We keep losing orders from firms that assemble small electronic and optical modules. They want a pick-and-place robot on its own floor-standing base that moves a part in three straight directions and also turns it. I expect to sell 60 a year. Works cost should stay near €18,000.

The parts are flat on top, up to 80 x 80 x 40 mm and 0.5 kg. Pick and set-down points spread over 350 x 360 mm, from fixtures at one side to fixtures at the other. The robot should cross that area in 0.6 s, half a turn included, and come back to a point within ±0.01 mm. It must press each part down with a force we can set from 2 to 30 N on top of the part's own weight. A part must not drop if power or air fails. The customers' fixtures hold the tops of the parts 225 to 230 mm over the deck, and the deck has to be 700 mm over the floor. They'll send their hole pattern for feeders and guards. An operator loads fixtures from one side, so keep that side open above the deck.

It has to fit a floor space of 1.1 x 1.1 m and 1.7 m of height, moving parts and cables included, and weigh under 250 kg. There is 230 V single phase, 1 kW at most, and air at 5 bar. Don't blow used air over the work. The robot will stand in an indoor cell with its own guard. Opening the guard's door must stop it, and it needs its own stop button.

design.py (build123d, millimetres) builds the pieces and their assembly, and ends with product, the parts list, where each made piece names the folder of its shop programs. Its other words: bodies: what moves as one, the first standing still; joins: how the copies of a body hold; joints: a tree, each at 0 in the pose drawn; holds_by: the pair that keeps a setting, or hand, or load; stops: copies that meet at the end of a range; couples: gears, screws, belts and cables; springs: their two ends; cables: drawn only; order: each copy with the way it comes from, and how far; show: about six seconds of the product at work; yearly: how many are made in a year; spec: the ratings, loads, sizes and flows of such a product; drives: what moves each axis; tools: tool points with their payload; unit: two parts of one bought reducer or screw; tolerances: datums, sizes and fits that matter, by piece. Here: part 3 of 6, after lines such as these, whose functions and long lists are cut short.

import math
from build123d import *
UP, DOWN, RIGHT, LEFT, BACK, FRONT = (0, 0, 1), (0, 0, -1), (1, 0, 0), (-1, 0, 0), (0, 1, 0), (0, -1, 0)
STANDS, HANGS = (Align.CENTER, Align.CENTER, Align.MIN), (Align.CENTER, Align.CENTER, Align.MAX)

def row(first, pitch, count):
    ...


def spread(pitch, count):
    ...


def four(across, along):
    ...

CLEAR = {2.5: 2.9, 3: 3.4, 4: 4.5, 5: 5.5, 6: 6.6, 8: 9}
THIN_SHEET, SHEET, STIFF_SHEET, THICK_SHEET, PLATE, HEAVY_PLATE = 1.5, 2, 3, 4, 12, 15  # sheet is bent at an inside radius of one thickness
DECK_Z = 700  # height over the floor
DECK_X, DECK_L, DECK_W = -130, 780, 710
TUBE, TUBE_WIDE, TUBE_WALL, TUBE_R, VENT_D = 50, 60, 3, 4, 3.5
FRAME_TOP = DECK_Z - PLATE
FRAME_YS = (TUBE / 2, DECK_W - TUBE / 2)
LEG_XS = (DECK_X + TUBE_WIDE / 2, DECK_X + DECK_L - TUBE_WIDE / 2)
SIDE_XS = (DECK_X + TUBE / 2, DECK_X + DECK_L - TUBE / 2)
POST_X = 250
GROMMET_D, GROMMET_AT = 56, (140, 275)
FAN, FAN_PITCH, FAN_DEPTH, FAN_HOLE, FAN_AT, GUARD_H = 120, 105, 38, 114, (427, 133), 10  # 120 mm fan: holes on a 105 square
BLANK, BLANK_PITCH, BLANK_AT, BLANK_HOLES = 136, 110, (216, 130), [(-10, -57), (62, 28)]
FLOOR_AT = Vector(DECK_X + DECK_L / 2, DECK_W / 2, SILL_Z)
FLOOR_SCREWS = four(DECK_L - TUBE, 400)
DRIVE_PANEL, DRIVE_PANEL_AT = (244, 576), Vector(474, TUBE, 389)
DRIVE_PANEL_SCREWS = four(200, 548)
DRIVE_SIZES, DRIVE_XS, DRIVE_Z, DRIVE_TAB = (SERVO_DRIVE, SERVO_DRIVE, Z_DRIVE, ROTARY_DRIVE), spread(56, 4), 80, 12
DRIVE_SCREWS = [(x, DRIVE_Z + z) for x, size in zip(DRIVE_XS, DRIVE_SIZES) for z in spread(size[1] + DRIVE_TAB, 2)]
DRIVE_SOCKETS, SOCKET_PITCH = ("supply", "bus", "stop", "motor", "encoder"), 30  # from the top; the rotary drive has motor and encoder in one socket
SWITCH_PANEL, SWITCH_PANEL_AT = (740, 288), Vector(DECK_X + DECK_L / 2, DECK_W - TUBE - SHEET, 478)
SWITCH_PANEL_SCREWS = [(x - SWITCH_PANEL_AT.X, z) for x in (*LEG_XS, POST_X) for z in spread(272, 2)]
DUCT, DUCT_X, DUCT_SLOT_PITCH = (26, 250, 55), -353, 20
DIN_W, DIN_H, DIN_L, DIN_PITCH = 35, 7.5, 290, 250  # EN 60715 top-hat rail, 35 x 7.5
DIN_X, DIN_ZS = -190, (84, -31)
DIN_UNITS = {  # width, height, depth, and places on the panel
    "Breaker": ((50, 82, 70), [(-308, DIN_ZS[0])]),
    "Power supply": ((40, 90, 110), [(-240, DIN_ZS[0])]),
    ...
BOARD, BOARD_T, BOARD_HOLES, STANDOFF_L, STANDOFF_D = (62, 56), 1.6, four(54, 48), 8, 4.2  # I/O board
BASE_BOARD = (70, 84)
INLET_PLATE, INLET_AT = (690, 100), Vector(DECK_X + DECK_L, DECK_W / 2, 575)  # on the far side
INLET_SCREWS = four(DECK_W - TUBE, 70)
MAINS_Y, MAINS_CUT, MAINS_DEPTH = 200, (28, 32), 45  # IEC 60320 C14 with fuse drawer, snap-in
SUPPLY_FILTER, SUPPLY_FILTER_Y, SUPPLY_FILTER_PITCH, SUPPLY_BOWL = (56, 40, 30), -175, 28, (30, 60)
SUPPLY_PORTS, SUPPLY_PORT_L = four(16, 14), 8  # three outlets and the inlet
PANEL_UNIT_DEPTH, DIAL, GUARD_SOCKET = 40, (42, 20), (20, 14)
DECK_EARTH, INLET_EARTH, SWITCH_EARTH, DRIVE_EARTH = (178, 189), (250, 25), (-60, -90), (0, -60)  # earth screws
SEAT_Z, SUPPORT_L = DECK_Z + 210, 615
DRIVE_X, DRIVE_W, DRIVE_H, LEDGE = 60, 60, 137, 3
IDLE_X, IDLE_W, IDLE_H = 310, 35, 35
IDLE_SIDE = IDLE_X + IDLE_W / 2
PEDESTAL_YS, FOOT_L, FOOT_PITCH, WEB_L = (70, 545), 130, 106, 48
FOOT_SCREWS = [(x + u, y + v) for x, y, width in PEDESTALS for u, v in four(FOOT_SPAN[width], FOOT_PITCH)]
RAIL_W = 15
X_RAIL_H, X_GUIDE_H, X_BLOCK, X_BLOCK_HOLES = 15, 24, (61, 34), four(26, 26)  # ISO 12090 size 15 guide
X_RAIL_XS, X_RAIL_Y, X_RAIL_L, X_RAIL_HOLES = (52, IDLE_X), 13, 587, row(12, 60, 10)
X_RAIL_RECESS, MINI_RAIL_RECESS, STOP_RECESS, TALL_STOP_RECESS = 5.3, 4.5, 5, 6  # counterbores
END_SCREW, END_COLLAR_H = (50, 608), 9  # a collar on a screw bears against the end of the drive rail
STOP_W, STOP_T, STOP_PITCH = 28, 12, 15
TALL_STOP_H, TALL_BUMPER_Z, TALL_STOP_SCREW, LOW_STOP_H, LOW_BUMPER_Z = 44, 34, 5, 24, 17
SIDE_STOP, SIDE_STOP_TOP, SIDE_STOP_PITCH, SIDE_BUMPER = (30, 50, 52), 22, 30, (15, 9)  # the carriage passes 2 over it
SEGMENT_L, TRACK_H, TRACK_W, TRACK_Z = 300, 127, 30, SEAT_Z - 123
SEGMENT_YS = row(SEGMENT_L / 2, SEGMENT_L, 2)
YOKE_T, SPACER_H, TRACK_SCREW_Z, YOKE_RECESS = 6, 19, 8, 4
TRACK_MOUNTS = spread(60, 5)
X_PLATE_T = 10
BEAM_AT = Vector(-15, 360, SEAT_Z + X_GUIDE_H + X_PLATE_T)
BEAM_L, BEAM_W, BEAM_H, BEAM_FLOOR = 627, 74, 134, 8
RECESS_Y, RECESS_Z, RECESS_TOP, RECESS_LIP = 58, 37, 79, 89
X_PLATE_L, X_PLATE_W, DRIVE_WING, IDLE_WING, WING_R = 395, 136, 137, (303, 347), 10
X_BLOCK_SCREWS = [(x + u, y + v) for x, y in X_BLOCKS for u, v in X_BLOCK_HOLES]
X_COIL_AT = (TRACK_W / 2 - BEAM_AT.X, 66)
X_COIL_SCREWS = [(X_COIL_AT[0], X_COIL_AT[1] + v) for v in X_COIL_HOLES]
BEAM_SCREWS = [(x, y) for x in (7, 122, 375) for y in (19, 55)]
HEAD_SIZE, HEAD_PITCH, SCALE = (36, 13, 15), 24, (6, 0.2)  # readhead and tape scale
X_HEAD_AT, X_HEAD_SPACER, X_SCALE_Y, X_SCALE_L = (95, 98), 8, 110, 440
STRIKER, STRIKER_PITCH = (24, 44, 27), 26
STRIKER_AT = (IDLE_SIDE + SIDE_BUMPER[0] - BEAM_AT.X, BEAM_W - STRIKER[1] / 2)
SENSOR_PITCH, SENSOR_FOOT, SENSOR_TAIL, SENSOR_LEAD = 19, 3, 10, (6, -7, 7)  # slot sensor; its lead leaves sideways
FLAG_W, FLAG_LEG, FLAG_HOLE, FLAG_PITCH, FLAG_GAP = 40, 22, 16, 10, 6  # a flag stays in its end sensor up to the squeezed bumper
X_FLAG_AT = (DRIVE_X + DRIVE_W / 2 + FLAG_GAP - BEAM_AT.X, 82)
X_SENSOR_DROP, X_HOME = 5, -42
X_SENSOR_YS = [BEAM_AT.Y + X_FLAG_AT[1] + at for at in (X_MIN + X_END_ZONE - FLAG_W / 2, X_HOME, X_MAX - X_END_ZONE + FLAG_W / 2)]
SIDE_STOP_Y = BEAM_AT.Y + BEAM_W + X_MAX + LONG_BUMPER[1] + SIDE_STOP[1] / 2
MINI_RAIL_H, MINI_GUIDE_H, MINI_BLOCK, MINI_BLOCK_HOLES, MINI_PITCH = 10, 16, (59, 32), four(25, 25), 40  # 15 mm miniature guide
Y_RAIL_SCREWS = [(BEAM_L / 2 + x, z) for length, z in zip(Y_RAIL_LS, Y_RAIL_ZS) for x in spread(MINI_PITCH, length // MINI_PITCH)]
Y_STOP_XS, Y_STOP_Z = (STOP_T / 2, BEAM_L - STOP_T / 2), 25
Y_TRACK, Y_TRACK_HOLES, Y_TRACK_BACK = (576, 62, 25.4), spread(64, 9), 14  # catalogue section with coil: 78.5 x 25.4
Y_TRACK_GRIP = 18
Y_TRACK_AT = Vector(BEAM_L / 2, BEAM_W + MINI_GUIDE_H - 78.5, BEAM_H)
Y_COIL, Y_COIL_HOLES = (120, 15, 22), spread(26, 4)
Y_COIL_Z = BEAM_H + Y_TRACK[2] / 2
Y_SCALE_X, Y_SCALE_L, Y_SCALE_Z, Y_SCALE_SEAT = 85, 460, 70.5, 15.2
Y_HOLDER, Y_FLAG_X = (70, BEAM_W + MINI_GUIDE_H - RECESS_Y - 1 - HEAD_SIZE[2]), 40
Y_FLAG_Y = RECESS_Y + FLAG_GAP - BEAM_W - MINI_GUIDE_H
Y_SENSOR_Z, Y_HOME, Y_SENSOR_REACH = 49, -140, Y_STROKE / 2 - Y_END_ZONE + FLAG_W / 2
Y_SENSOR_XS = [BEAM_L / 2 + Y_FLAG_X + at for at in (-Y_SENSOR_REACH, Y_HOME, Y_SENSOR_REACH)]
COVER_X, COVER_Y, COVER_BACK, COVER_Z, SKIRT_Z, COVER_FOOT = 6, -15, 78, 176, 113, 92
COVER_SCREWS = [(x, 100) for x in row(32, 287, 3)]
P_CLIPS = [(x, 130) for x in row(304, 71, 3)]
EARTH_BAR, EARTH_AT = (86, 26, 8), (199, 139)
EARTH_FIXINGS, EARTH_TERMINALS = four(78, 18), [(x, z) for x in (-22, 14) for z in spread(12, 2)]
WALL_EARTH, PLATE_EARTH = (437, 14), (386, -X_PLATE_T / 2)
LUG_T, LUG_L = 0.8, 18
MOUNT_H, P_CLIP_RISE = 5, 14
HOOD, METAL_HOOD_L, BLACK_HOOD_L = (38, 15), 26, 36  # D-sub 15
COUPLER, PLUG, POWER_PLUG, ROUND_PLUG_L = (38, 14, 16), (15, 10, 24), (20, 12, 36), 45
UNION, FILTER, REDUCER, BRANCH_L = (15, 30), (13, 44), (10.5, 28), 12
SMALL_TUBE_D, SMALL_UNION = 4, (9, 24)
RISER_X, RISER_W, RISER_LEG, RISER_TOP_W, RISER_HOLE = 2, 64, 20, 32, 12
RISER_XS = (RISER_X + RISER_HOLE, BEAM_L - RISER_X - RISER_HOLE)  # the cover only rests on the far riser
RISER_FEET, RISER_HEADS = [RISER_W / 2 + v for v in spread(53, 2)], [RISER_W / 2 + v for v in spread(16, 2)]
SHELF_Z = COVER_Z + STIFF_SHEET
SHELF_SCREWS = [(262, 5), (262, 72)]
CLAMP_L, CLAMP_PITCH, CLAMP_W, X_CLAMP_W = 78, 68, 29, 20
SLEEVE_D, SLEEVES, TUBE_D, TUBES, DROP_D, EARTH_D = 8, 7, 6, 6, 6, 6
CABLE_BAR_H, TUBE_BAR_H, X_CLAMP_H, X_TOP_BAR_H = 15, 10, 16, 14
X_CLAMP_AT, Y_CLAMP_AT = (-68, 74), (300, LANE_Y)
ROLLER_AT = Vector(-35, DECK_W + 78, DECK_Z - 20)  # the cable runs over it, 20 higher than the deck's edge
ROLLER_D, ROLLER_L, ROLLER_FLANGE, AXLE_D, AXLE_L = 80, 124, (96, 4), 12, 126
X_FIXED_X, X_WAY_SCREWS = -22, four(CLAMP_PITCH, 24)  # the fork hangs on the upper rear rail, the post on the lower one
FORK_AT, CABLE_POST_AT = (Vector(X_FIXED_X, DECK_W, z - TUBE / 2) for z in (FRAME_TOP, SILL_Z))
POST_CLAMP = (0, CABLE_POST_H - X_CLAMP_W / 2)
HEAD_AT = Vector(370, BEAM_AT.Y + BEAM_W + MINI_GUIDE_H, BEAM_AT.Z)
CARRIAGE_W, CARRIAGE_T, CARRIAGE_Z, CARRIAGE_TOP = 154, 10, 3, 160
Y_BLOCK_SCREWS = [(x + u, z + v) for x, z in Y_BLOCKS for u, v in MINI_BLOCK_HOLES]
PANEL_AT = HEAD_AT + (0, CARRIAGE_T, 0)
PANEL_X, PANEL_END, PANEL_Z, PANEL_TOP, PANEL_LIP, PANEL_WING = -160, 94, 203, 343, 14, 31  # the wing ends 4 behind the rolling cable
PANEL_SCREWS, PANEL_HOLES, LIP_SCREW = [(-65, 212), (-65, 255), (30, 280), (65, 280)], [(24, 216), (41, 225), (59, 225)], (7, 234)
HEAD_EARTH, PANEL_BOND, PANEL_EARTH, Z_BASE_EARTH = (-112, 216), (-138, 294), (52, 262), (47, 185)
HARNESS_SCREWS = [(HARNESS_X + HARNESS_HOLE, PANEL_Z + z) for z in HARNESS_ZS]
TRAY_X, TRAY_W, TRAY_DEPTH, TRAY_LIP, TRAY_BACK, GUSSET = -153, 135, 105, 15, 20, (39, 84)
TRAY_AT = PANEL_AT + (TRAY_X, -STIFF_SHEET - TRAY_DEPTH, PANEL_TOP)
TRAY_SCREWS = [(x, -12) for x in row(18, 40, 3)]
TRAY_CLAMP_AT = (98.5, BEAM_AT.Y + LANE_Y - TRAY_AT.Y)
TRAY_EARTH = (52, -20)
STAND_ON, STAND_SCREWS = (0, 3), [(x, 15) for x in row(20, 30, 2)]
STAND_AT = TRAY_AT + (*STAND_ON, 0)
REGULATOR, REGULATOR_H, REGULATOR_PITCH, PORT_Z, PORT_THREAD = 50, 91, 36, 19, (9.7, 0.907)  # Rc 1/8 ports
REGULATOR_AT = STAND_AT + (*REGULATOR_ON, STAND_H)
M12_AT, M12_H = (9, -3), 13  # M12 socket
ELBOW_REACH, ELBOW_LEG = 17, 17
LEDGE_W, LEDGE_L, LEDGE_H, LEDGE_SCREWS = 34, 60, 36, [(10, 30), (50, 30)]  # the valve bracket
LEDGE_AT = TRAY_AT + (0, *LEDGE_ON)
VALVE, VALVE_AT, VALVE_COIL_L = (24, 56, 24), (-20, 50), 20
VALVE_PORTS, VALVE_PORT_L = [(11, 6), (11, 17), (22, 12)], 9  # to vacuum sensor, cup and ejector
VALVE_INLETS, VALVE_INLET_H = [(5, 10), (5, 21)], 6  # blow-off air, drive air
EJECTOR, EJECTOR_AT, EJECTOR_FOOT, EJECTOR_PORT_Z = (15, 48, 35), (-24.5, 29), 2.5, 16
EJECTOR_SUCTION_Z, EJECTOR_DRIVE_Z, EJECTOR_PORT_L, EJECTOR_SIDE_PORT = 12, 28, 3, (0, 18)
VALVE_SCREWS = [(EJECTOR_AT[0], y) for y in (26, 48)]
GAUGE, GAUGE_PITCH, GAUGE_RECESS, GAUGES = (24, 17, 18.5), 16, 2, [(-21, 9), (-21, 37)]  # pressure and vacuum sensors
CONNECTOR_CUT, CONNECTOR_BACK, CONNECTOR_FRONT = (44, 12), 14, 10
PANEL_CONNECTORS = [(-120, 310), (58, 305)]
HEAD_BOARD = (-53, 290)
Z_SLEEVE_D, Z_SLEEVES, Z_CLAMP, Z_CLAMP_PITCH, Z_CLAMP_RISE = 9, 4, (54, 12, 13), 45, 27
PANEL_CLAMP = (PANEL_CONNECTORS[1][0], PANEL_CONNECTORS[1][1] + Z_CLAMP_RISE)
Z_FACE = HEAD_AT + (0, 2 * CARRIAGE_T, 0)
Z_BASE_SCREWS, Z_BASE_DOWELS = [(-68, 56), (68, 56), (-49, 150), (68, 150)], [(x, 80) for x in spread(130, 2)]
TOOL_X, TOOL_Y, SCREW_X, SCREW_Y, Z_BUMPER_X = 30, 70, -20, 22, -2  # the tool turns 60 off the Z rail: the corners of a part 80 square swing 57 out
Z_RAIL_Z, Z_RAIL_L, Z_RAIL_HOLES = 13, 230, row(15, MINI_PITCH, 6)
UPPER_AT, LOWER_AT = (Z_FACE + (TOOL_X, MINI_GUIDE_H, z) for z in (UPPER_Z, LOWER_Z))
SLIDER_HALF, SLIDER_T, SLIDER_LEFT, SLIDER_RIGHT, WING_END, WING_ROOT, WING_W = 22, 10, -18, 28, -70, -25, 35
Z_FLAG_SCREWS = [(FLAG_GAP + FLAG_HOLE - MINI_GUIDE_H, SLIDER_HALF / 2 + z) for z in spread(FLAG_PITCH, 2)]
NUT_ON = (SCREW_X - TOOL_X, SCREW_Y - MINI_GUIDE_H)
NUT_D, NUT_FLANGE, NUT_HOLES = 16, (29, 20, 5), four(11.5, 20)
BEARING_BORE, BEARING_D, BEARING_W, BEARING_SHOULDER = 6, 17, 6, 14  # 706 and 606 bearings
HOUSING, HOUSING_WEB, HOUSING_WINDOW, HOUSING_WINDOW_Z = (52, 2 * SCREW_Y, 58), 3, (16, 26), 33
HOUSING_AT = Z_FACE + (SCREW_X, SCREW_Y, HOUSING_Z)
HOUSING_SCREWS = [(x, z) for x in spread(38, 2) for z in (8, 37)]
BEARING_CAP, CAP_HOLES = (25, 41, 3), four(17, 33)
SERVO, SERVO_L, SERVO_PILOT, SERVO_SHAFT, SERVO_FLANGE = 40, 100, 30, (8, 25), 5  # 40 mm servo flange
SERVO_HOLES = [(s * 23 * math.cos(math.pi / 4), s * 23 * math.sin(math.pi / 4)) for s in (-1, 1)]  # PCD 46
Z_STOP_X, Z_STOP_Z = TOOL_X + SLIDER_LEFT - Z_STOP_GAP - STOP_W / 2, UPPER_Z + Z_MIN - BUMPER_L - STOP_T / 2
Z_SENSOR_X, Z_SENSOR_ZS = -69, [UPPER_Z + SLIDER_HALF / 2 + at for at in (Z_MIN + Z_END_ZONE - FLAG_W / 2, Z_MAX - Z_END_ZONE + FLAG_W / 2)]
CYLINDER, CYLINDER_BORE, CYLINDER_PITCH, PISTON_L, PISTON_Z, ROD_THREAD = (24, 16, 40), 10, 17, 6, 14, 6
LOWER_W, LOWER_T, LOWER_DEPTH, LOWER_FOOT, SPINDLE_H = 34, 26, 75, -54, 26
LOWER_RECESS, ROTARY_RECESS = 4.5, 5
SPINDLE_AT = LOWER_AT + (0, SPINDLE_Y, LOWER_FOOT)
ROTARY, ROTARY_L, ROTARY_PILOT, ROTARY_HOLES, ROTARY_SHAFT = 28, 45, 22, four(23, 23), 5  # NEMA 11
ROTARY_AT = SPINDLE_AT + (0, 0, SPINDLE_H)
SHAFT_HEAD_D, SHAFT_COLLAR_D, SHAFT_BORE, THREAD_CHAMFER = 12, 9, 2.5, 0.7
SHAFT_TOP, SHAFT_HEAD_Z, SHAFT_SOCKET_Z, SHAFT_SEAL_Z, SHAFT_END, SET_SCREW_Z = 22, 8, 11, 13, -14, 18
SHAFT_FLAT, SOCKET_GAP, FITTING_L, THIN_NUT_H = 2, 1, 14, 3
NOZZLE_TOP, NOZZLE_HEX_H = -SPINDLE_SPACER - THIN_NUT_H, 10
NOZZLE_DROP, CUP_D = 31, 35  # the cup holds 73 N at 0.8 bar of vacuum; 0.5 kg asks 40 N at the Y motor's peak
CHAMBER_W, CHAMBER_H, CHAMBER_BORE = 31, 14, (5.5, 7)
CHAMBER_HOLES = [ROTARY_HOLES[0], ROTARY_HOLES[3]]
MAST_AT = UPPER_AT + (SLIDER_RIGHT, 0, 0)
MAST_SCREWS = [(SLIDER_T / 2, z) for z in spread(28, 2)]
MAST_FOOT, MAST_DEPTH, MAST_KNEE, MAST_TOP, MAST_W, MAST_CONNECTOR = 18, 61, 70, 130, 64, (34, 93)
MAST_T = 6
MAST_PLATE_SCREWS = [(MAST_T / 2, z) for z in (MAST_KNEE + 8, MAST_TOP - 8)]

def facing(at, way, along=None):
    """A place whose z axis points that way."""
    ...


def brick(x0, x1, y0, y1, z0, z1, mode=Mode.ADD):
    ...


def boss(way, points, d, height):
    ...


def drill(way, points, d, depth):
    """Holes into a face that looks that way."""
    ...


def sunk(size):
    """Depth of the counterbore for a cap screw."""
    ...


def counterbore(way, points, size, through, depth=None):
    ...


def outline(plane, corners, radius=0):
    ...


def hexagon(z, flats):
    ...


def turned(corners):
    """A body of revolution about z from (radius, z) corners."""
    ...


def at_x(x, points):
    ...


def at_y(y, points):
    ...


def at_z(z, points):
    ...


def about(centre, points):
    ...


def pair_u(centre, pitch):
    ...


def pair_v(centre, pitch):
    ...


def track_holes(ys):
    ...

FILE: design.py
def make_nozzle():
    tip, neck = -NOZZLE_DROP, NOZZLE_TOP - NOZZLE_HEX_H
    with BuildPart() as nozzle:
        extrude(hexagon(neck, 10), NOZZLE_HEX_H)
        turned([(0, tip + 3), (7, tip + 3), (CUP_D / 2 - 0.5, tip), (CUP_D / 2, tip), (CUP_D / 2, tip + 1), (7.5, tip + 6), (7.5, tip + 12), (4, tip + 12), (4, neck), (0, neck)])
        drill(UP, [(0, 0, 0)], BEARING_BORE, SOCKET_GAP - SHAFT_END)
        drill(UP, [(0, 0, 0)], SHAFT_BORE, NOZZLE_DROP)
    return nozzle.part


# ================================================================ bought air parts
def make_regulator():
    half, corners = REGULATOR / 2, four(REGULATOR - 8, REGULATOR - 8)
    with BuildPart() as body:
        for z0, z1, inset in ((0, 57, 0.6), (0, 34, 0), (35, 41, 0), (42, 49, 0), (50, 58, 0), (58, REGULATOR_H, 1)):  # body, pilot plates, cover
            with BuildSketch(Plane.XY.offset(z0)):
                RectangleRounded(REGULATOR - 2 * inset, REGULATOR - 2 * inset, 4)
            extrude(amount=z1 - z0)
        with BuildSketch(Plane.XY.offset(58), Plane.XY.offset(-8)):
            with Locations(*four(REGULATOR, REGULATOR)):
                RectangleRounded(20, 20, 4)
        extrude(amount=REGULATOR_H - 58, mode=Mode.SUBTRACT)
        with BuildSketch():
            RectangleRounded(REGULATOR, REGULATOR, 4)
        extrude(amount=10)
        boss(UP, at_z(58, corners), 5.5, 2)  # the cover's screws
        drill(UP, at_z(60, corners), 2.5, 1.5)
        drill(UP, at_z(REGULATOR_H, [(-8, 8), (2, 6)]), 6, 0.5)
        boss(UP, [(*M12_AT, REGULATOR_H)], 12, M12_H - 3)
        drill(LEFT, [(-half, 0, PORT_Z)], PORT_THREAD[0], 8)
        drill(FRONT, [(0, -half, PORT_Z)], PORT_THREAD[0], 8)
        drill(DOWN, at_z(0, pair_u((0, 0), REGULATOR_PITCH)), 4, 8)
    return body.part


def make_regulator_plug():
    with BuildPart() as plug:
        turned([(6, 2), (7.5, 2), (7.5, M12_H), (6, M12_H), (6, M12_H + 13), (0, M12_H + 13), (0, M12_H - 2), (6, M12_H - 2)])
        with Locations((0, 0, M12_H + 13)):
            Sphere(6.2)
        boss(RIGHT, [(0, 0, M12_H + 13)], 10, 26)
    return plug.part


def make_elbow():
    with BuildPart() as elbow:
        Cylinder(PORT_THREAD[0] / 2, 6, align=HANGS)
        extrude(hexagon(0, 13), 6)
        Cylinder(5, ELBOW_REACH, align=STANDS)
        with Locations((0, 0, ELBOW_REACH)):
            Sphere(6.2)
        boss(RIGHT, [(0, 0, ELBOW_REACH)], 11.5, ELBOW_LEG)
    return elbow.part


def make_straight_fitting():
    with BuildPart() as fitting:
        Cylinder(2.5, 4, align=HANGS)
        extrude(hexagon(0, 8), 5)
        Cylinder(3.8, FITTING_L, align=STANDS)
        drill(UP, [(0, 0, FITTING_L)], SHAFT_BORE, FITTING_L + 4)
    return fitting.part


def make_inline_part(d, length, tube=TUBE_D):
    """A union, filter or valve that is pushed into the run of a tube."""
    collet = tube / 2 + 2
    with BuildPart() as union:
        turned([(tube / 2, -length / 2), (collet, -length / 2), (collet, 4 - length / 2), (d / 2, 6 - length / 2),
                (d / 2, length / 2 - 6), (collet, length / 2 - 4), (collet, length / 2), (tube / 2, length / 2)])
    return union.part


def make_branch_union(size, tube, *branches):
    with BuildPart() as union:
        add(make_inline_part(*size, tube))
        for way in branches:
            boss(way, [Vector(way) * (tube / 2 + 0.5)], 8, BRANCH_L - tube / 2 - 0.5)
            drill(way, [Vector(way) * BRANCH_L], SMALL_TUBE_D - 0.1, BRANCH_L)
    return union.part


def make_supply_filter():
    depth, width, height = SUPPLY_FILTER
    with BuildPart() as unit:
        brick(-depth, 0, -width / 2, width / 2, -height / 2, height / 2)
        boss(DOWN, [(SUPPLY_BOWL[0] / 2 + 2 - depth, 0, -height / 2)], *SUPPLY_BOWL)
        fillet(unit.edges().sort_by(Axis.Z)[0], 10)
        boss(LEFT, at_x(-depth, SUPPLY_PORTS), 11, SUPPLY_PORT_L)
        drill(RIGHT, at_x(0, pair_u((0, 0), SUPPLY_FILTER_PITCH)), 4, 8)
    return unit.part


def make_valve_block():
    (width, length, height), (sensor, cup, _) = VALVE, VALVE_PORTS
    with BuildPart() as valve:
        Box(*VALVE, align=STANDS)
        with Locations(*[(-width / 2, y, 0) for y in (-18, -8, 4)]):
            Box(1, 0.8, height, align=STANDS, mode=Mode.SUBTRACT)
        boss(LEFT, at_x(-width / 2, VALVE_PORTS), 8, VALVE_PORT_L)
        boss(UP, at_z(height, VALVE_INLETS), 10, VALVE_INLET_H)
        drill(LEFT, at_x(-width / 2 - VALVE_PORT_L, [sensor, cup]), SHAFT_BORE, VALVE_PORT_L + width / 2)  # one gallery joins these two ports
        drill(UP, [(0, *cup)], SHAFT_BORE + 1, cup[1] - sensor[1])
        drill(UP, [(x - VALVE_AT[0], y - VALVE_AT[1], height) for x, y in VALVE_SCREWS], CLEAR[3], height)
    return valve.part


def make_valve_solenoids():
    width, _, height = VALVE
    with BuildPart() as coils:
        Box(width, VALVE_COIL_L, height, align=STANDS)
        fillet(coils.edges().filter_by(Axis.Y), 1.5)
        brick(-0.4, 0.4, -VALVE_COIL_L / 2, 0, 0, height, Mode.SUBTRACT)
    return coils.part


def make_ejector():
    width, length, height = EJECTOR
    screws = [(0, y - EJECTOR_AT[1], height) for _, y in VALVE_SCREWS]
    with BuildPart() as ejector:
        Box(*EJECTOR, align=STANDS)
        with Locations(*[(-width / 2, y, 10) for y in (-14, 9)]):
            Box(4, 9, 20, align=STANDS, mode=Mode.SUBTRACT)
        boss(UP, [(0, -12, height)], 11, 20)  # filter
        boss(FRONT, [(0, -length / 2, EJECTOR_PORT_Z)], 11, EJECTOR_PORT_L)  # two exhaust ports
        boss(RIGHT, at_x(width / 2, [EJECTOR_SIDE_PORT]), 11, EJECTOR_PORT_L)
        boss(BACK, [(0, length / 2, z) for z in (EJECTOR_SUCTION_Z, EJECTOR_DRIVE_Z)], 8, EJECTOR_PORT_L)
        counterbore(UP, screws, 3, height, depth=height - EJECTOR_FOOT)
    return ejector.part


def make_pressure_sensor():
    with BuildPart() as sensor:
        Box(*GAUGE, align=HANGS)
        fillet(sensor.edges().filter_by(Axis.Z), 2)
        with Locations(*[(-GAUGE[0] / 2, 0, z) for z in (-6, -13)]):
            Box(1, 6, 5, mode=Mode.SUBTRACT)
        counterbore(DOWN, at_z(-GAUGE[2], pair_u((0, 0), GAUGE_PITCH)), 3, GAUGE[2], depth=GAUGE_RECESS)
    return sensor.part


def make_panel_unit(thread, front, back):
    """A round unit with a threaded neck: front is (diameter, length), back the neck's length."""
    with BuildPart() as unit:
        turned([(0, -back), (thread / 2, -back), (thread / 2, 0), (thread / 2 + 4, 0), (thread / 2 + 4, front[1] / 2), (front[0] / 2, front[1] / 2),
                (front[0] / 2, front[1] - 3), (front[0] / 2 - 4, front[1]), (0, front[1])])
    return unit.part


def make_pressure_gauge():
    d, height = DIAL
    with BuildPart() as gauge:
        add(make_panel_unit(22, DIAL, PANEL_UNIT_DEPTH))
        with Locations((0, 0, height)):
            with PolarLocations(d / 2 - 8, 11, -135, 270, endpoint=True):
                Box(4, 0.6, 0.6, mode=Mode.SUBTRACT)
            Box(d / 3, 1.2, 1, align=(Align.MIN, Align.CENTER, Align.CENTER), rotation=(0, 0, 148))
    return gauge.part


# ================================================================ bought electric parts
def make_guard_socket():
    d, height = GUARD_SOCKET
    with BuildPart() as socket:
        add(make_panel_unit(22, GUARD_SOCKET, PANEL_UNIT_DEPTH))
        with Locations((0, 0, height)), PolarLocations(d / 2 - 6, 8):
            Cylinder(0.6, 6, align=HANGS, mode=Mode.SUBTRACT)
    return socket.part


def make_fan():
    with BuildPart() as fan:
        with BuildSketch(Plane.XY.offset(-4), Plane.XY.offset(-FAN_DEPTH)):
            RectangleRounded(FAN, FAN, 6)
        extrude(amount=4)
        Cylinder(FAN / 2 - 1, FAN_DEPTH, align=HANGS)
        drill(UP, [(0, 0, 0)], FAN_HOLE, FAN_DEPTH)
        boss(UP, [(0, 0, -FAN_DEPTH)], 50, FAN_DEPTH - 4)
        with Locations((0, 0, -FAN_DEPTH / 2)), PolarLocations(40.5, 7):
            Box(34, 24, 1.5, rotation=(50, 0, 0))
        boss(DOWN, at_z(0, four(FAN_PITCH, FAN_PITCH)), 10, FAN_DEPTH)
        drill(UP, at_z(0, four(FAN_PITCH, FAN_PITCH)), CLEAR[4], FAN_DEPTH)
    return fan.part

def make_fan_guard():
    with BuildPart() as guard:
        with BuildSketch():
            RectangleRounded(FAN, FAN, 3)
            Circle(FAN_HOLE / 2 - 1, mode=Mode.SUBTRACT)
        extrude(amount=GUARD_H)
        with BuildSketch(Plane.XY.offset(GUARD_H)):
            for r in row(50, -7, 6):
                Circle(r)
                Circle(r - 2.5, mode=Mode.SUBTRACT)
            Circle(8)
            for angle in row(0, 45, 4):
                Rectangle(FAN_HOLE, 2.5, rotation=angle)
        extrude(amount=-2)
        counterbore(UP, at_z(GUARD_H, four(FAN_PITCH, FAN_PITCH)), 4, GUARD_H)
    return guard.part


def make_grommet():
    r = GROMMET_D / 2
    with BuildPart() as grommet:
        revolve(outline(Plane.XZ, [(r - 6, -PLATE - 3), (r, -PLATE - 3), (r + 0.8, -PLATE), (r, -PLATE), (r, 0), (r + 7, 0), (r + 7, 4), (r + 4, 7), (r - 6, 7)]), Axis.Z)
    return grommet.part


def make_wiring_duct():
    width, length, depth = DUCT
    with BuildPart() as duct:
        Box(*DUCT, align=STANDS)
        brick(1.5 - width / 2, width / 2 - 1.5, -length / 2, length / 2, 2, depth, Mode.SUBTRACT)
        with BuildSketch(Plane.YZ):
            with Locations(*[(y, 30) for y in spread(DUCT_SLOT_PITCH, 12)]):
                SlotOverall(38, 7, rotation=90)
                Rectangle(3, depth, align=(Align.CENTER, Align.MIN))
        extrude(amount=width, both=True, mode=Mode.SUBTRACT)
    return duct.part


def make_din_rail():
    half = [(13.5, 0), (13.5, DIN_H - 1), (DIN_W / 2, DIN_H - 1), (DIN_W / 2, DIN_H), (12.5, DIN_H), (12.5, 1)]
    with BuildPart() as rail:
        extrude(outline(Plane.YZ, half + [(-y, z) for y, z in reversed(half)]), DIN_L / 2, both=True)
        drill(DOWN, at_z(0, pair_u((0, 0), DIN_PITCH)), CLEAR[4], 1)
    return rail.part


def make_din_unit(name):
    """A case with two rows of terminals and a foot that snaps over the rail."""
    width, height, depth = DIN_UNITS[name][0]
    with BuildPart() as unit:
        brick(-width / 2, width / 2, -height / 2, height / 2, 4, depth - 15)
        brick(-width / 2, width / 2, 14 - height / 2, height / 2 - 14, 4, depth)
        hook = [(DIN_W / 2 + 0.5, 4), (DIN_W / 2 - 0.6, DIN_H - 1), (DIN_W / 2, DIN_H - 1), (DIN_W / 2, DIN_H)]
        extrude(outline(Plane.YZ, hook + [(-y, z) for y, z in reversed(hook)]), width, both=True, mode=Mode.SUBTRACT)
        drill(UP, [(x, y, depth - 15) for x in spread(10, width // 10) for y in spread(height - 14, 2)], 6, 4)
    return unit.part


def make_servo_drive(width, height, depth):
    with BuildPart() as drive:
        Box(width, height + 2 * DRIVE_TAB, 3, align=STANDS)
        Box(width, height, depth - 8, align=STANDS)
        with Locations(*[(width / 2, y, 20) for y in spread(8, 14)]):
            Box(6, 4, depth - 50, align=STANDS, mode=Mode.SUBTRACT)  # cooling ribs
        with Locations(*[(0, y, depth - 8) for y in spread(SOCKET_PITCH, height // SOCKET_PITCH)]):
            Box(width - 6, 18, 8, align=STANDS)
        drill(DOWN, at_z(0, pair_v((0, 0), height + DRIVE_TAB)), CLEAR[4], 3)
    return drive.part


def snap_in(cut, flange_h, depth, t):
    """A body that snaps into a cut-out in sheet; its flange stands on z = 0."""
    half = cut[1] / 2
    with BuildPart() as body:
        Box(cut[0] + 4, cut[1] + 4, flange_h, align=STANDS)
        Box(cut[0] - 0.3, cut[1] - 0.3, depth, align=HANGS)
        barbs = [(half + 0.5, -t), (half - 0.5, -t - 4), (0.5 - half, -t - 4), (-half - 0.5, -t)]
        extrude(outline(Plane.YZ, barbs), 5, both=True)
    return body.part


def make_mains_inlet():
    with BuildPart() as inlet:
        add(snap_in(MAINS_CUT, 3, MAINS_DEPTH, SHEET))
        brick(-12, 12, -3, 13, -14, 3, Mode.SUBTRACT)  # takes an IEC 60320 C13 plug
    return inlet.part


def make_panel_connector():
    return snap_in(CONNECTOR_CUT, CONNECTOR_BACK, CONNECTOR_FRONT, STIFF_SHEET)


def make_metal_hood():
    """D-sub 15 socket in its die-cast hood; the mating face lies at y = 0."""
    width, t = HOOD
    with BuildPart() as hood:
        brick(-width / 2, width / 2, 0, METAL_HOOD_L, 0, t)
        chamfer(hood.edges().filter_by(Axis.Y), 1)
        drill(UP, at_z(t, pair_u((0, METAL_HOOD_L - 5), 18)), 4, 1)
        brick(-12, 12, 0, 5, 4, t - 4, Mode.SUBTRACT)
    return hood.part


def make_black_hood():
    width, t = HOOD
    half = [(width / 2, 0), (width / 2, -16), (13, -18), (10, -BLACK_HOOD_L)]
    with BuildPart() as hood:
        extrude(outline(Plane.XY, half + [(-x, y) for x, y in reversed(half)], 1), t, dir=UP)
        brick(-12, 12, 0, 5, 4, t - 4)
    return hood.part


def make_encoder_coupler():
    length, height, depth = COUPLER
    with BuildPart() as coupler:
        Box(*COUPLER, align=STANDS)
        chamfer(coupler.edges().filter_by(Axis.X), 1)
        drill(UP, at_z(depth, pair_u((0, 0), length - 12)), 5, 1)
    return coupler.part


def make_wire_plug(size=PLUG):
    """A keyed nylon plug with its latch; the leads run along z."""
    width, depth, length = size
    with BuildPart() as plug:
        Box(width - 2, depth - 2, length)
        Box(width, depth, length / 2)
        brick(-2, 2, -depth / 2 - 2, 0, -length / 6, length / 3)
    return plug.part


def make_power_plug():
    """A shrouded motor plug with a latch on each flank; it mates with no signal plug."""
    width, depth, length = POWER_PLUG
    with BuildPart() as plug:
        Box(*POWER_PLUG)
        chamfer(plug.edges().filter_by(Axis.Z), 1)
        with Locations((0, 0, length / 4)):
            Box(width + 4, depth / 2, length / 4)
    return plug.part


def make_round_plug():
    with BuildPart() as plug:
        turned([(0, 0), (11, 0), (13, 2), (13, 9), (11.5, 10), (11.5, 22), (6.5, 28), (5, ROUND_PLUG_L), (0, ROUND_PLUG_L)])
    return plug.part


def make_ring_lug():
    with BuildPart() as lug:
        Cylinder(4, LUG_T, align=STANDS)
        brick(0, 8, -2, 2, 0, LUG_T)
        brick(7, LUG_L, -3, 3, 0, 6)
        fillet(lug.edges().filter_by(Axis.X).group_by(Axis.Z)[-1], 2.5)
        drill(DOWN, [(0, 0, 0)], 4.3, LUG_T)
    return lug.part


def make_p_clip():
    with BuildPart() as clip:
        with BuildSketch(Plane.YZ):
            with Locations((P_CLIP_RISE, 3.5)):
                SlotOverall(11, 7)
            with Locations((-4, 0)):
                Rectangle(P_CLIP_RISE + 2, 2, align=Align.MIN)
            with Locations((P_CLIP_RISE, 3.5)):
                SlotOverall(9, 5, mode=Mode.SUBTRACT)
        extrude(amount=4, both=True)
        drill(DOWN, [(0, 0, 0)], CLEAR[3], 2)
    return clip.part


def make_tie_mount():
    """A saddle; the cable lies along x and the tie passes under it."""
    with BuildPart() as mount:
        Box(15, 9, MOUNT_H, align=STANDS)
        brick(-2.2, 2.2, -4.5, 4.5, 1.8, 3, Mode.SUBTRACT)
    return mount.part


def make_tie(width, height, radius=0.4):
    """A cable tie round a bundle of that size that lies along x on a saddle."""
    with BuildPart() as tie:
        with BuildSketch(Plane.YZ):
            with Locations((0, MOUNT_H - 1 + height / 2)):
                RectangleRounded(width + 2, height + 4, radius + 1)
                RectangleRounded(width, height + 2, radius, mode=Mode.SUBTRACT)
        extrude(amount=1.8, both=True)
        with Locations((0, 0, MOUNT_H + height + 0.5)):
            Box(6, 6, 5, align=STANDS)
    return tie.part


# ================================================================ places
def on(origin, points):
    return [Vector(origin) + p for p in points]


def all_facing(points, way, along=None):
    return [facing(p, way, along) for p in points]


def copies(piece, places):
    return [(p if isinstance(p, Location) else Pos(*p)) * piece for p in places]


def din_units(name):
    return copies(make_din_unit(name), all_facing(on(SWITCH_PANEL_AT, at_y(0, DIN_UNITS[name][1])), FRONT, RIGHT))


def slant(degrees):
    """A direction in the plane of the beam's wall."""
    return math.cos(math.radians(degrees)), 0, math.sin(math.radians(degrees))


def in_corner(at, way, other_way):
    """The place of a weld between two faces that look those ways."""
    return facing(at, other_way, Vector(way).cross(Vector(other_way)))


def flange_welds(x, height):
    return [in_corner((x, y + way[1] * (WEB_L / 2 + PLATE), DECK_Z + PLATE + z), way, other_way)
            for y in PEDESTAL_YS for way in (FRONT, BACK) for z, other_way in ((0, UP), (height, DOWN))]


def web_welds(x, height):
    return [facing((x + way[0] * PLATE / 2, y, DECK_Z + PLATE + height / 2), way, BACK) for y in PEDESTAL_YS for way in (LEFT, RIGHT)]


FRAME_WELDS = [  # under the upper rails: the place, and the rail
    *[(in_corner((x + way[0] * width / 2, y, FRAME_TOP - TUBE), way, DOWN), rail) for y, rail in zip(FRAME_YS, ("Front rail-1", "Long rail-1"))
      for x, width, way in ((LEG_XS[0], TUBE_WIDE, RIGHT), (POST_X, TUBE, LEFT), (POST_X, TUBE, RIGHT), (LEG_XS[1], TUBE_WIDE, LEFT))],
    *[(in_corner((x, y + way[1] * TUBE / 2, FRAME_TOP - TUBE_WIDE), way, DOWN), rail) for x, rail in zip(SIDE_XS, ("Side rail-1", "Side rail-2"))
      for y, way in zip(FRAME_YS, (BACK, FRONT))],
]
X_RAIL_SCREWS = [(x, X_RAIL_Y + y, SEAT_Z + X_RAIL_H - X_RAIL_RECESS) for x in X_RAIL_XS for y in X_RAIL_HOLES]
IDLE_RAIL_SCREWS = [(x, y, z) for x, y, z in X_RAIL_SCREWS if x == IDLE_X and not 0 < y - BEAM_AT.Y < X_PLATE_W + RAIL_W]  # those beside the carriage
COIL_AT = BEAM_AT + (*X_COIL_AT, -X_PLATE_T)
X_CLAMPS = [facing(CABLE_POST_AT + at_y(THICK_SHEET, [POST_CLAMP])[0], BACK, RIGHT), facing(BEAM_AT + (*X_CLAMP_AT, SHELF_Z), UP, RIGHT)]
TALL_STOPS = [(x, STOP_T / 2) for x in X_RAIL_XS]
SIDE_STOP_AT = Vector(IDLE_SIDE, SIDE_STOP_Y, SEAT_Z)
FOOT_TOPS = at_z(DECK_Z + PLATE, FOOT_SCREWS)
X_SENSORS = [(y, SEAT_Z - X_SENSOR_DROP) for y in X_SENSOR_YS]
SUPPORT_SIDE = DRIVE_X + DRIVE_W / 2
DRIVES = on(DRIVE_PANEL_AT, [(x, SHEET, DRIVE_Z) for x in DRIVE_XS])
Y_STOPS = [(x, Y_STOP_Z) for x in Y_STOP_XS]
Y_SENSORS = [(x, Y_SENSOR_Z) for x in Y_SENSOR_XS]
Z_SENSORS = [(Z_SENSOR_X, z) for z in Z_SENSOR_ZS]
SENSORS = [*all_facing(at_x(SUPPORT_SIDE, X_SENSORS), RIGHT, BACK), *all_facing(on(BEAM_AT, at_y(RECESS_Y, Y_SENSORS)), BACK, LEFT),
           *all_facing(on(Z_FACE, at_y(0, Z_SENSORS)), BACK, UP)]
Y_FLAG_AT = HEAD_AT + (Y_FLAG_X, Y_FLAG_Y, Y_SCALE_Z + HEAD_SIZE[1] / 2 + THIN_SHEET)
EARTH_FACE = COVER_Y - EARTH_BAR[2]
CHAMBER_AT = ROTARY_AT + (0, 0, ROTARY_L)
VALVE_FOOT = LEDGE_AT + (*VALVE_AT, THICK_SHEET)
EJECTOR_BASE = LEDGE_AT + (*EJECTOR_AT, THICK_SHEET + VALVE[2])
HOODS = [BEAM_AT + (56, -MOUNT_H, 55), PANEL_AT + (-106, -STIFF_SHEET - MOUNT_H, 261)]
COUPLER_AT = BEAM_AT + (60, -THIN_SHEET - MOUNT_H, 100)
BEAM_PLUGS = on(BEAM_AT, [(-8, -30, 70), (15, -30, 45), (31, -31, 62)])
POWER_SEATS = [(BEAM_AT + (11, 0, 36), FRONT), (PANEL_AT + (-140, 0, 245), BACK)]  # the plugs of the X and the Y coil
POWER_PLUGS = [at + Vector(way) * (MOUNT_H + POWER_PLUG[1] / 2) for at, way in POWER_SEATS]
POWER_MOUNTS = [facing(at, way, UP) for at, way in POWER_SEATS]
END_TIE_AT = BEAM_AT + (0, 8, 60)
DROP_AT, DROP_TIE, DROP_TIE_ZS = BEAM_AT + (11, -27, 0), (16, 16, 5), (156, 140)
HEAD_PLUGS = [(HEAD_AT + (x, 40, z), slant(angle)) for x, z, angle in ((-262, 279, 0), (-235, 296, 30), (-224, 271, 50), (-188, 270, 100))]
LAMP_PLUG_AT = HEAD_AT + (-156, 40, 284)
ROUND_PLUG_AT, ROUND_PLUG_WAY = HEAD_AT + (-115, 40, 391), Vector(slant(140))
HOST_PLUG_AT = Vector(24, DECK_W + 14, DECK_Z + 78)
RIBBON_TIES = on(BEAM_AT, [(x, 0, SHELF_Z) for x in row(62, 70, 3)])
RIBBON_TIE, SHELF_TIE = (72, SLEEVE_D + TUBE_D), (25, 27, 8)
SHELF_TIES = on(BEAM_AT, [(x, 0, SHELF_Z) for x in (-63, -31)])
EARTH_TIES = on(BEAM_AT, [(x, COVER_Y, 164) for x in row(48, 55, 3)])
WALL_TIES = on(BEAM_AT, at_y(0, [(112, 78), (112, 47), (112, 11), (432, 80), (432, 52)]))
INLINE_PARTS = on(BEAM_AT, [(-41, 22, 211), (5, 22, 211), (20, 13, 196)])  # union, filter, pressure reducer
HEAD_UNION = TRAY_AT + (-52, 75, 46)
CHECK_VALVE_AT = EJECTOR_BASE + (0, (EJECTOR[1] + SMALL_UNION[1]) / 2 + 5, EJECTOR_SUCTION_Z)
VACUUM_TEE_AT = CHECK_VALVE_AT + (0, 26, 30)
COIL_TIE_AT = PANEL_AT + (0, -STIFF_SHEET, 250)
EARTH_MOUNTS, WALL_MOUNTS = all_facing(EARTH_TIES, FRONT, RIGHT), all_facing(WALL_TIES, FRONT, UP)
COUPLER_MOUNT, HOOD_MOUNTS = facing(COUPLER_AT + (0, MOUNT_H, 0), FRONT, RIGHT), all_facing(on((0, MOUNT_H, -6), HOODS), FRONT, UP)
COIL_MOUNT, END_MOUNT = facing(COIL_TIE_AT, FRONT, RIGHT), facing(END_TIE_AT, LEFT, BACK)
BEARINGS = [HOUSING_AT, HOUSING_AT + (0, 0, BEARING_W)]  # back to back
BOARDS = [SWITCH_PANEL_AT + at_y(SHEET, [BASE_BOARD])[0], PANEL_AT + at_y(0, [HEAD_BOARD])[0]]
CONNECTORS = on(PANEL_AT, at_y(0, PANEL_CONNECTORS)) + on(MAST_AT, at_y(MAST_DEPTH, [MAST_CONNECTOR]))
ELBOWS = [(REGULATOR_AT + (-REGULATOR / 2, 0, PORT_Z), LEFT, DOWN), (REGULATOR_AT + (0, -REGULATOR / 2, PORT_Z), FRONT, slant(-25))]
LUGS = [  # seat, the way it faces, the way its barrel points
    *[(p, FRONT, slant(angle)) for p, angle in zip(on(BEAM_AT, at_y(EARTH_FACE, about(EARTH_AT, EARTH_TERMINALS))), (14, 14, 6, -6))],
    *zip(on(BEAM_AT, at_y(0, [WALL_EARTH, PLATE_EARTH])), (FRONT, FRONT), (UP, slant(25))),
    (PANEL_AT + at_y(-STIFF_SHEET, [PANEL_EARTH])[0], FRONT, slant(-50)),
    (TRAY_AT + (TRAY_W - STIFF_SHEET, *TRAY_EARTH), LEFT, DOWN),
    (Vector(*DECK_EARTH, FRAME_TOP), DOWN, BACK),  # on a spot that is masked for painting
    (INLET_AT + (0, *INLET_EARTH), LEFT, DOWN),
    (SWITCH_PANEL_AT + at_y(0, [SWITCH_EARTH])[0], FRONT, LEFT),
    (DRIVE_PANEL_AT + at_y(SHEET, [DRIVE_EARTH])[0], BACK, LEFT),
    (PANEL_AT + at_y(0, [HEAD_EARTH])[0], BACK, UP),
    (PANEL_AT + at_y(-STIFF_SHEET, [PANEL_BOND])[0], FRONT, RIGHT),
    (PANEL_AT + at_y(0, [Z_BASE_EARTH])[0], FRONT, slant(10)),
]

# Cap screws are class 12.9. Every screw and nut that moves with an axis goes in with medium threadlocker.
CAP, BUTTON = "ISO4762", "ISO7380"
SCREWS = {  # what they hold: body, kind, size, length, the way the heads face, the places of their bearing faces
    "floor": ("base", BUTTON, 5, 16, UP, on(FLOOR_AT, at_z(SHEET, FLOOR_SCREWS))),
    "drive panel": ("base", BUTTON, 5, 16, BACK, on(DRIVE_PANEL_AT, at_y(SHEET, DRIVE_PANEL_SCREWS))),
    "switch panel": ("base", BUTTON, 5, 16, FRONT, on(SWITCH_PANEL_AT, at_y(0, SWITCH_PANEL_SCREWS))),
    "inlet plate": ("base", BUTTON, 5, 16, RIGHT, on(INLET_AT, at_x(SHEET, INLET_SCREWS))),
    "drives": ("base", BUTTON, 4, 8, BACK, on(DRIVE_PANEL_AT, at_y(SHEET + 3, DRIVE_SCREWS))),
    "din rails": ("base", BUTTON, 4, 6, FRONT, on(SWITCH_PANEL_AT, at_y(-1, [p for z in DIN_ZS for p in pair_u((DIN_X, z), DIN_PITCH)]))),
    "base board": ("base", BUTTON, 3, 6, FRONT, on(SWITCH_PANEL_AT, at_y(SHEET - STANDOFF_L - BOARD_T, about(BASE_BOARD, BOARD_HOLES)))),
    "deck lug": ("base", BUTTON, 4, 8, DOWN, [LUGS[8][0] - (0, 0, LUG_T)]),
    "inlet lug": ("base", BUTTON, 4, 6, LEFT, [LUGS[9][0] - (LUG_T, 0, 0)]),
    "switch lug": ("base", BUTTON, 4, 6, FRONT, [LUGS[10][0] - (0, LUG_T, 0)]),
    "drive lug": ("base", BUTTON, 4, 6, BACK, [LUGS[11][0] + (0, LUG_T, 0)]),
    "supply filter": ("base", BUTTON, 4, 8, RIGHT, on(INLET_AT, at_x(SHEET, pair_u((SUPPLY_FILTER_Y, 0), SUPPLY_FILTER_PITCH)))),
    "roller fork": ("base", BUTTON, 5, 16, BACK, on(FORK_AT, at_y(THICK_SHEET, X_WAY_SCREWS))),
    "axle left": ("base", CAP, 5, 12, LEFT, [ROLLER_AT - (AXLE_L / 2 + THICK_SHEET, 0, 0)]),
    "axle right": ("base", CAP, 5, 12, RIGHT, [ROLLER_AT + (AXLE_L / 2 + THICK_SHEET, 0, 0)]),
    "cable post": ("base", BUTTON, 5, 16, BACK, on(CABLE_POST_AT, at_y(THICK_SHEET, X_WAY_SCREWS))),
    "post clamp": ("base", CAP, 4, 40, BACK, on(CABLE_POST_AT, at_y(THICK_SHEET + X_TOP_BAR_H + X_CLAMP_H, pair_u(POST_CLAMP, CLAMP_PITCH)))),
    "fan": ("base", CAP, 4, 45, DOWN, at_z(FRAME_TOP - FAN_DEPTH, about(FAN_AT, four(FAN_PITCH, FAN_PITCH)))),
    "fan guard": ("base", CAP, 4, 10, UP, at_z(DECK_Z + GUARD_H - sunk(4), about(FAN_AT, four(FAN_PITCH, FAN_PITCH)))),
    "blanking plate": ("base", BUTTON, 4, 8, UP, at_z(DECK_Z + SHEET, about(BLANK_AT, four(BLANK_PITCH, BLANK_PITCH)))),
    "feet": ("base", CAP, 8, 25, UP, on((0, 0, 1.6), FOOT_TOPS)),
    "x rails": ("base", CAP, 4, 16, UP, [p for p in X_RAIL_SCREWS if p not in IDLE_RAIL_SCREWS]),
    "idle rail": ("base", CAP, 4, 16, UP, IDLE_RAIL_SCREWS),
    "rail end": ("base", CAP, 4, 16, UP, [(*END_SCREW, SEAT_Z + END_COLLAR_H)]),
    "x track": ("base", CAP, 5, 35, LEFT, [p for y in SEGMENT_YS for p in on((YOKE_T, y, TRACK_Z), track_holes(TRACK_MOUNTS))]),
    "tall stops": ("base", CAP, TALL_STOP_SCREW, 45, UP, at_z(SEAT_Z + TALL_STOP_H - TALL_STOP_RECESS, [p for at in TALL_STOPS for p in pair_u(at, STOP_PITCH)])),
    "side stop": ("base", CAP, 8, 40, RIGHT, on(SIDE_STOP_AT, at_x(SIDE_STOP[0], pair_u((0, -IDLE_H / 2), SIDE_STOP_PITCH)))),
    "x sensors": ("base", CAP, 3, 8, RIGHT, at_x(SUPPORT_SIDE + SENSOR_FOOT, [p for at in X_SENSORS for p in pair_u(at, SENSOR_PITCH)])),

    "x blocks": ("beam", CAP, 4, 10, UP, on(BEAM_AT, at_z(-sunk(4), X_BLOCK_SCREWS))),
    "x coil": ("beam", CAP, 4, 12, UP, on(BEAM_AT, at_z(-sunk(4), X_COIL_SCREWS))),
    "striker": ("beam", CAP, 6, 35, DOWN, on(BEAM_AT, at_z(-X_PLATE_T - STRIKER[2], pair_v(STRIKER_AT, STRIKER_PITCH)))),
    "x readhead": ("beam", CAP, 3, 20, UP, on(BEAM_AT, at_z(-sunk(3), pair_v(X_HEAD_AT, HEAD_PITCH)))),
    "x flag": ("beam", CAP, 3, 8, DOWN, on(BEAM_AT + (FLAG_HOLE, 0, 0), at_z(-X_PLATE_T - THIN_SHEET, pair_v(X_FLAG_AT, FLAG_PITCH)))),
    "beam": ("beam", CAP, 6, 20, DOWN, on(BEAM_AT, at_z(-X_PLATE_T, BEAM_SCREWS))),
    "y rails": ("beam", CAP, 3, 12, BACK, on(BEAM_AT, at_y(BEAM_W + MINI_RAIL_H - MINI_RAIL_RECESS, Y_RAIL_SCREWS))),
    "y track": ("beam", CAP, 4, 25, UP, on(BEAM_AT + Y_TRACK_AT, [(x, Y_TRACK_BACK / 2, Y_TRACK_GRIP) for x in Y_TRACK_HOLES])),
    "y stops": ("beam", CAP, 4, 25, BACK, on(BEAM_AT, at_y(BEAM_W + LOW_STOP_H - STOP_RECESS, [p for at in Y_STOPS for p in pair_v(at, STOP_PITCH)]))),
    "y sensors": ("beam", CAP, 3, 8, BACK, on(BEAM_AT, at_y(RECESS_Y + SENSOR_FOOT, [p for at in Y_SENSORS for p in pair_u(at, SENSOR_PITCH)]))),
    "riser": ("beam", CAP, 4, 8, UP, on(BEAM_AT, [(x, y, BEAM_H + SHEET) for x in RISER_XS for y in RISER_FEET])),
    "cover": ("beam", CAP, 4, 10, FRONT, on(BEAM_AT, at_y(-THIN_SHEET, COVER_SCREWS))),
    "shelf end": ("beam", BUTTON, 4, 10, UP, on(BEAM_AT, [(RISER_X + RISER_HOLE, y, SHELF_Z) for y in RISER_HEADS])),
    "shelf": ("beam", BUTTON, 3, 6, UP, on(BEAM_AT, at_z(SHELF_Z, SHELF_SCREWS))),
    "x clamp": ("beam", CAP, 4, 35, UP, on(BEAM_AT, at_z(SHELF_Z + X_CLAMP_H + X_TOP_BAR_H, pair_u(X_CLAMP_AT, CLAMP_PITCH)))),
    "y clamp": ("beam", CAP, 4, 30, UP, on(BEAM_AT, at_z(SHELF_Z + CABLE_BAR_H + TUBE_BAR_H, pair_v(Y_CLAMP_AT, CLAMP_PITCH)))),
    "earth bar": ("beam", CAP, 3, 12, FRONT, on(BEAM_AT, at_y(EARTH_FACE, about(EARTH_AT, EARTH_FIXINGS)))),
    "beam lugs": ("beam", CAP, 4, 8, FRONT, on(BEAM_AT - (0, LUG_T, 0), at_y(EARTH_FACE, about(EARTH_AT, EARTH_TERMINALS)) + at_y(0, [WALL_EARTH, PLATE_EARTH]))),
    "p clips": ("beam", CAP, 3, 8, FRONT, on(BEAM_AT, at_y(COVER_Y - 2, P_CLIPS))),

    "y blocks": ("head", CAP, 3, 10, BACK, on(HEAD_AT, at_y(CARRIAGE_T - sunk(3), Y_BLOCK_SCREWS))),
    "y coil": ("head", CAP, 4, 12, BACK, on(HEAD_AT, [(x, CARRIAGE_T - sunk(4), Y_COIL_Z) for x in Y_COIL_HOLES])),
    "y readhead": ("head", CAP, 3, 30, BACK, on(HEAD_AT, at_y(CARRIAGE_T - sunk(3), pair_u((0, Y_SCALE_Z), HEAD_PITCH)))),
    "y flag": ("head", CAP, 3, 8, UP, on(Y_FLAG_AT, at_z(0, pair_u((0, FLAG_HOLE), FLAG_PITCH)))),
    "z base": ("head", CAP, 5, 12, BACK, on(Z_FACE, at_y(-sunk(5), Z_BASE_SCREWS))),
    "z rail": ("head", CAP, 3, 12, BACK, on(Z_FACE, [(TOOL_X, MINI_RAIL_H - MINI_RAIL_RECESS, Z_RAIL_Z + z) for z in Z_RAIL_HOLES])),
    "z stop": ("head", CAP, 4, 25, BACK, on(Z_FACE, at_y(LOW_STOP_H - STOP_RECESS, pair_u((Z_STOP_X, Z_STOP_Z), STOP_PITCH)))),
    "z sensors": ("head", CAP, 3, 8, BACK, on(Z_FACE, at_y(SENSOR_FOOT, [p for at in Z_SENSORS for p in pair_v(at, SENSOR_PITCH)]))),
    "housing": ("head", CAP, 4, 12, FRONT, on(HOUSING_AT, at_y(sunk(4) - CARRIAGE_T - SCREW_Y, HOUSING_SCREWS))),
    "screw cap": ("head", CAP, 3, 8, DOWN, on(HOUSING_AT, at_z(-BEARING_CAP[2], CAP_HOLES))),
    "z motor": ("head", CAP, 4, 12, UP, on(HOUSING_AT, at_z(HOUSING[2] + SERVO_FLANGE, SERVO_HOLES))),
    "panel": ("head", BUTTON, 4, 10, FRONT, on(PANEL_AT, at_y(-STIFF_SHEET, PANEL_SCREWS))),
    "harness bracket": ("head", BUTTON, 4, 12, FRONT, on(PANEL_AT, at_y(-STIFF_SHEET - SHEET, HARNESS_SCREWS))),
    "panel lug": ("head", BUTTON, 4, 10, FRONT, on(PANEL_AT, at_y(-STIFF_SHEET - LUG_T, [PANEL_EARTH]))),
    "head lug": ("head", BUTTON, 4, 6, BACK, on(PANEL_AT, at_y(LUG_T, [HEAD_EARTH]))),
    "bond lug": ("head", BUTTON, 4, 6, FRONT, on(PANEL_AT, at_y(-STIFF_SHEET - LUG_T, [PANEL_BOND]))),
    "z base lug": ("head", CAP, 4, 8, FRONT, on(PANEL_AT, at_y(-LUG_T, [Z_BASE_EARTH]))),
    "panel lip": ("head", BUTTON, 3, 6, LEFT, on(PANEL_AT, at_x(PANEL_X, [LIP_SCREW]))),  # for the screen of the optional harness
    "head board": ("head", BUTTON, 3, 6, FRONT, on(PANEL_AT, at_y(-STANDOFF_L - BOARD_T, about(HEAD_BOARD, BOARD_HOLES)))),
    "tray": ("head", BUTTON, 4, 8, BACK, on(TRAY_AT, at_y(TRAY_DEPTH + STIFF_SHEET, TRAY_SCREWS))),
    "tray lug": ("head", BUTTON, 4, 6, LEFT, on(TRAY_AT, at_x(TRAY_W - STIFF_SHEET - LUG_T, [TRAY_EARTH]))),
    "tray clamp": ("head", CAP, 4, 30, UP, on(TRAY_AT, at_z(CABLE_BAR_H + TUBE_BAR_H, pair_v(TRAY_CLAMP_AT, CLAMP_PITCH)))),

    "stand": ("head", BUTTON, 4, 10, DOWN, on(STAND_AT, at_z(-STIFF_SHEET, STAND_SCREWS))),
    "regulator": ("head", BUTTON, 4, 10, DOWN, on(REGULATOR_AT, at_z(-THICK_SHEET, pair_u((0, 0), REGULATOR_PITCH)))),
    "valve bracket": ("head", BUTTON, 3, 10, LEFT, on(LEDGE_AT, at_x(-THICK_SHEET, LEDGE_SCREWS))),
    "valves": ("head", CAP, 3, 30, UP, on(LEDGE_AT, at_z(THICK_SHEET + VALVE[2] + EJECTOR_FOOT, VALVE_SCREWS))),
    "gauges": ("head", CAP, 3, 20, DOWN, on(LEDGE_AT, at_z(GAUGE_RECESS - GAUGE[2], [p for at in GAUGES for p in pair_u(at, GAUGE_PITCH)]))),
    "panel clamp": ("head", CAP, 4, 20, BACK, on(PANEL_AT, at_y(Z_CLAMP[2], pair_u(PANEL_CLAMP, Z_CLAMP_PITCH)))),

    "upper slider": ("slider", CAP, 3, 10, BACK, on(UPPER_AT, at_y(SLIDER_T - sunk(3), MINI_BLOCK_HOLES))),
    "ball nut": ("slider", CAP, 3, 25, DOWN, on(UPPER_AT, at_z(0, about(NUT_ON, NUT_HOLES)))),
    "cylinder": ("slider", CAP, 3, 25, BACK, on(UPPER_AT, at_y(SLIDER_T + CYLINDER[1], pair_u((0, 0), CYLINDER_PITCH)))),
    "z flag": ("slider", CAP, 3, 8, LEFT, on(UPPER_AT, at_x(WING_END - THIN_SHEET, Z_FLAG_SCREWS))),
    "mast": ("slider", CAP, 3, 12, RIGHT, on(MAST_AT, at_x(MAST_T, MAST_SCREWS))),
    "mast plate": ("slider", CAP, 3, 8, BACK, on(MAST_AT, at_y(MAST_DEPTH + STIFF_SHEET, MAST_PLATE_SCREWS))),
    "mast clamp": ("slider", CAP, 4, 20, FRONT, on(MAST_AT + (0, 0, Z_CLAMP_RISE), at_y(MAST_DEPTH - Z_CLAMP[2], pair_u(MAST_CONNECTOR, Z_CLAMP_PITCH)))),

    "lower slider": ("floater", CAP, 3, 25, BACK, on(LOWER_AT, at_y(LOWER_T - LOWER_RECESS, MINI_BLOCK_HOLES))),
    "rotary motor": ("floater", CAP, 2.5, 25, DOWN, on(SPINDLE_AT, at_z(ROTARY_RECESS, ROTARY_HOLES))),
    "spindle cap": ("floater", CAP, 3, 8, DOWN, on(SPINDLE_AT, at_z(-BEARING_CAP[2], CAP_HOLES))),
    "chamber": ("floater", CAP, 2.5, 16, UP, on(CHAMBER_AT, at_z(CHAMBER_H - sunk(2.5), CHAMBER_HOLES))),
}
CLINCHED = {  # the sheet that carries these screws' nuts, and the thickness between head and nut
    "drives": ("Drive panel-1", 3 + SHEET),
    "drive lug": ("Drive panel-1", LUG_T + SHEET),
    "din rails": ("Switch panel-1", 1 + SHEET),
    "switch lug": ("Switch panel-1", LUG_T + SHEET),
    "inlet lug": ("Inlet plate-1", LUG_T + SHEET),
    "post clamp": ("Cable post-1", X_CLAMP_H + X_TOP_BAR_H + THICK_SHEET),
    "shelf end": ("Riser-1", STIFF_SHEET + THIN_SHEET + SHEET),
    "shelf": ("Cover-1", STIFF_SHEET + THIN_SHEET),
    "earth bar": ("Cover-1", EARTH_BAR[2] + THIN_SHEET),
    "p clips": ("Cover-1", 2 + THIN_SHEET),
    "x clamp": ("Cable shelf-1", X_CLAMP_H + X_TOP_BAR_H + STIFF_SHEET),
    "y clamp": ("Cable shelf-1", CABLE_BAR_H + TUBE_BAR_H + STIFF_SHEET),
    "panel clamp": ("Head panel-1", Z_CLAMP[2] + STIFF_SHEET),
    "head lug": ("Head panel-1", LUG_T + STIFF_SHEET),
    "bond lug": ("Head panel-1", LUG_T + STIFF_SHEET),
    "tray": ("Head tray-1", 2 * STIFF_SHEET),
    "tray lug": ("Head tray-1", LUG_T + STIFF_SHEET),
    "tray clamp": ("Head tray-1", CABLE_BAR_H + TUBE_BAR_H + STIFF_SHEET),
    "valve bracket": ("Head tray-1", THICK_SHEET + STIFF_SHEET),
    "stand": ("Regulator stand-1", STIFF_SHEET + THICK_SHEET),
    "mast clamp": ("Mast plate-1", Z_CLAMP[2] + STIFF_SHEET),
}
RIVETED = {  # the tube that carries each screw's rivet nut, and the thickness under the heads
    "floor": (["Side rail-3"] * 2 + ["Side rail-4"] * 2, SHEET),
    "drive panel": (["Front rail-2", "Front rail-1"] * 2, SHEET),
    "switch panel": (["Rear leg-1"] * 2 + ["Rear leg-2"] * 2 + ["Post-2"] * 2, SHEET),
    "inlet plate": (["Front leg-2"] * 2 + ["Rear leg-2"] * 2, SHEET),
    "roller fork": (["Long rail-1"] * 4, THICK_SHEET),
    "cable post": (["Long rail-2"] * 4, THICK_SHEET),
}
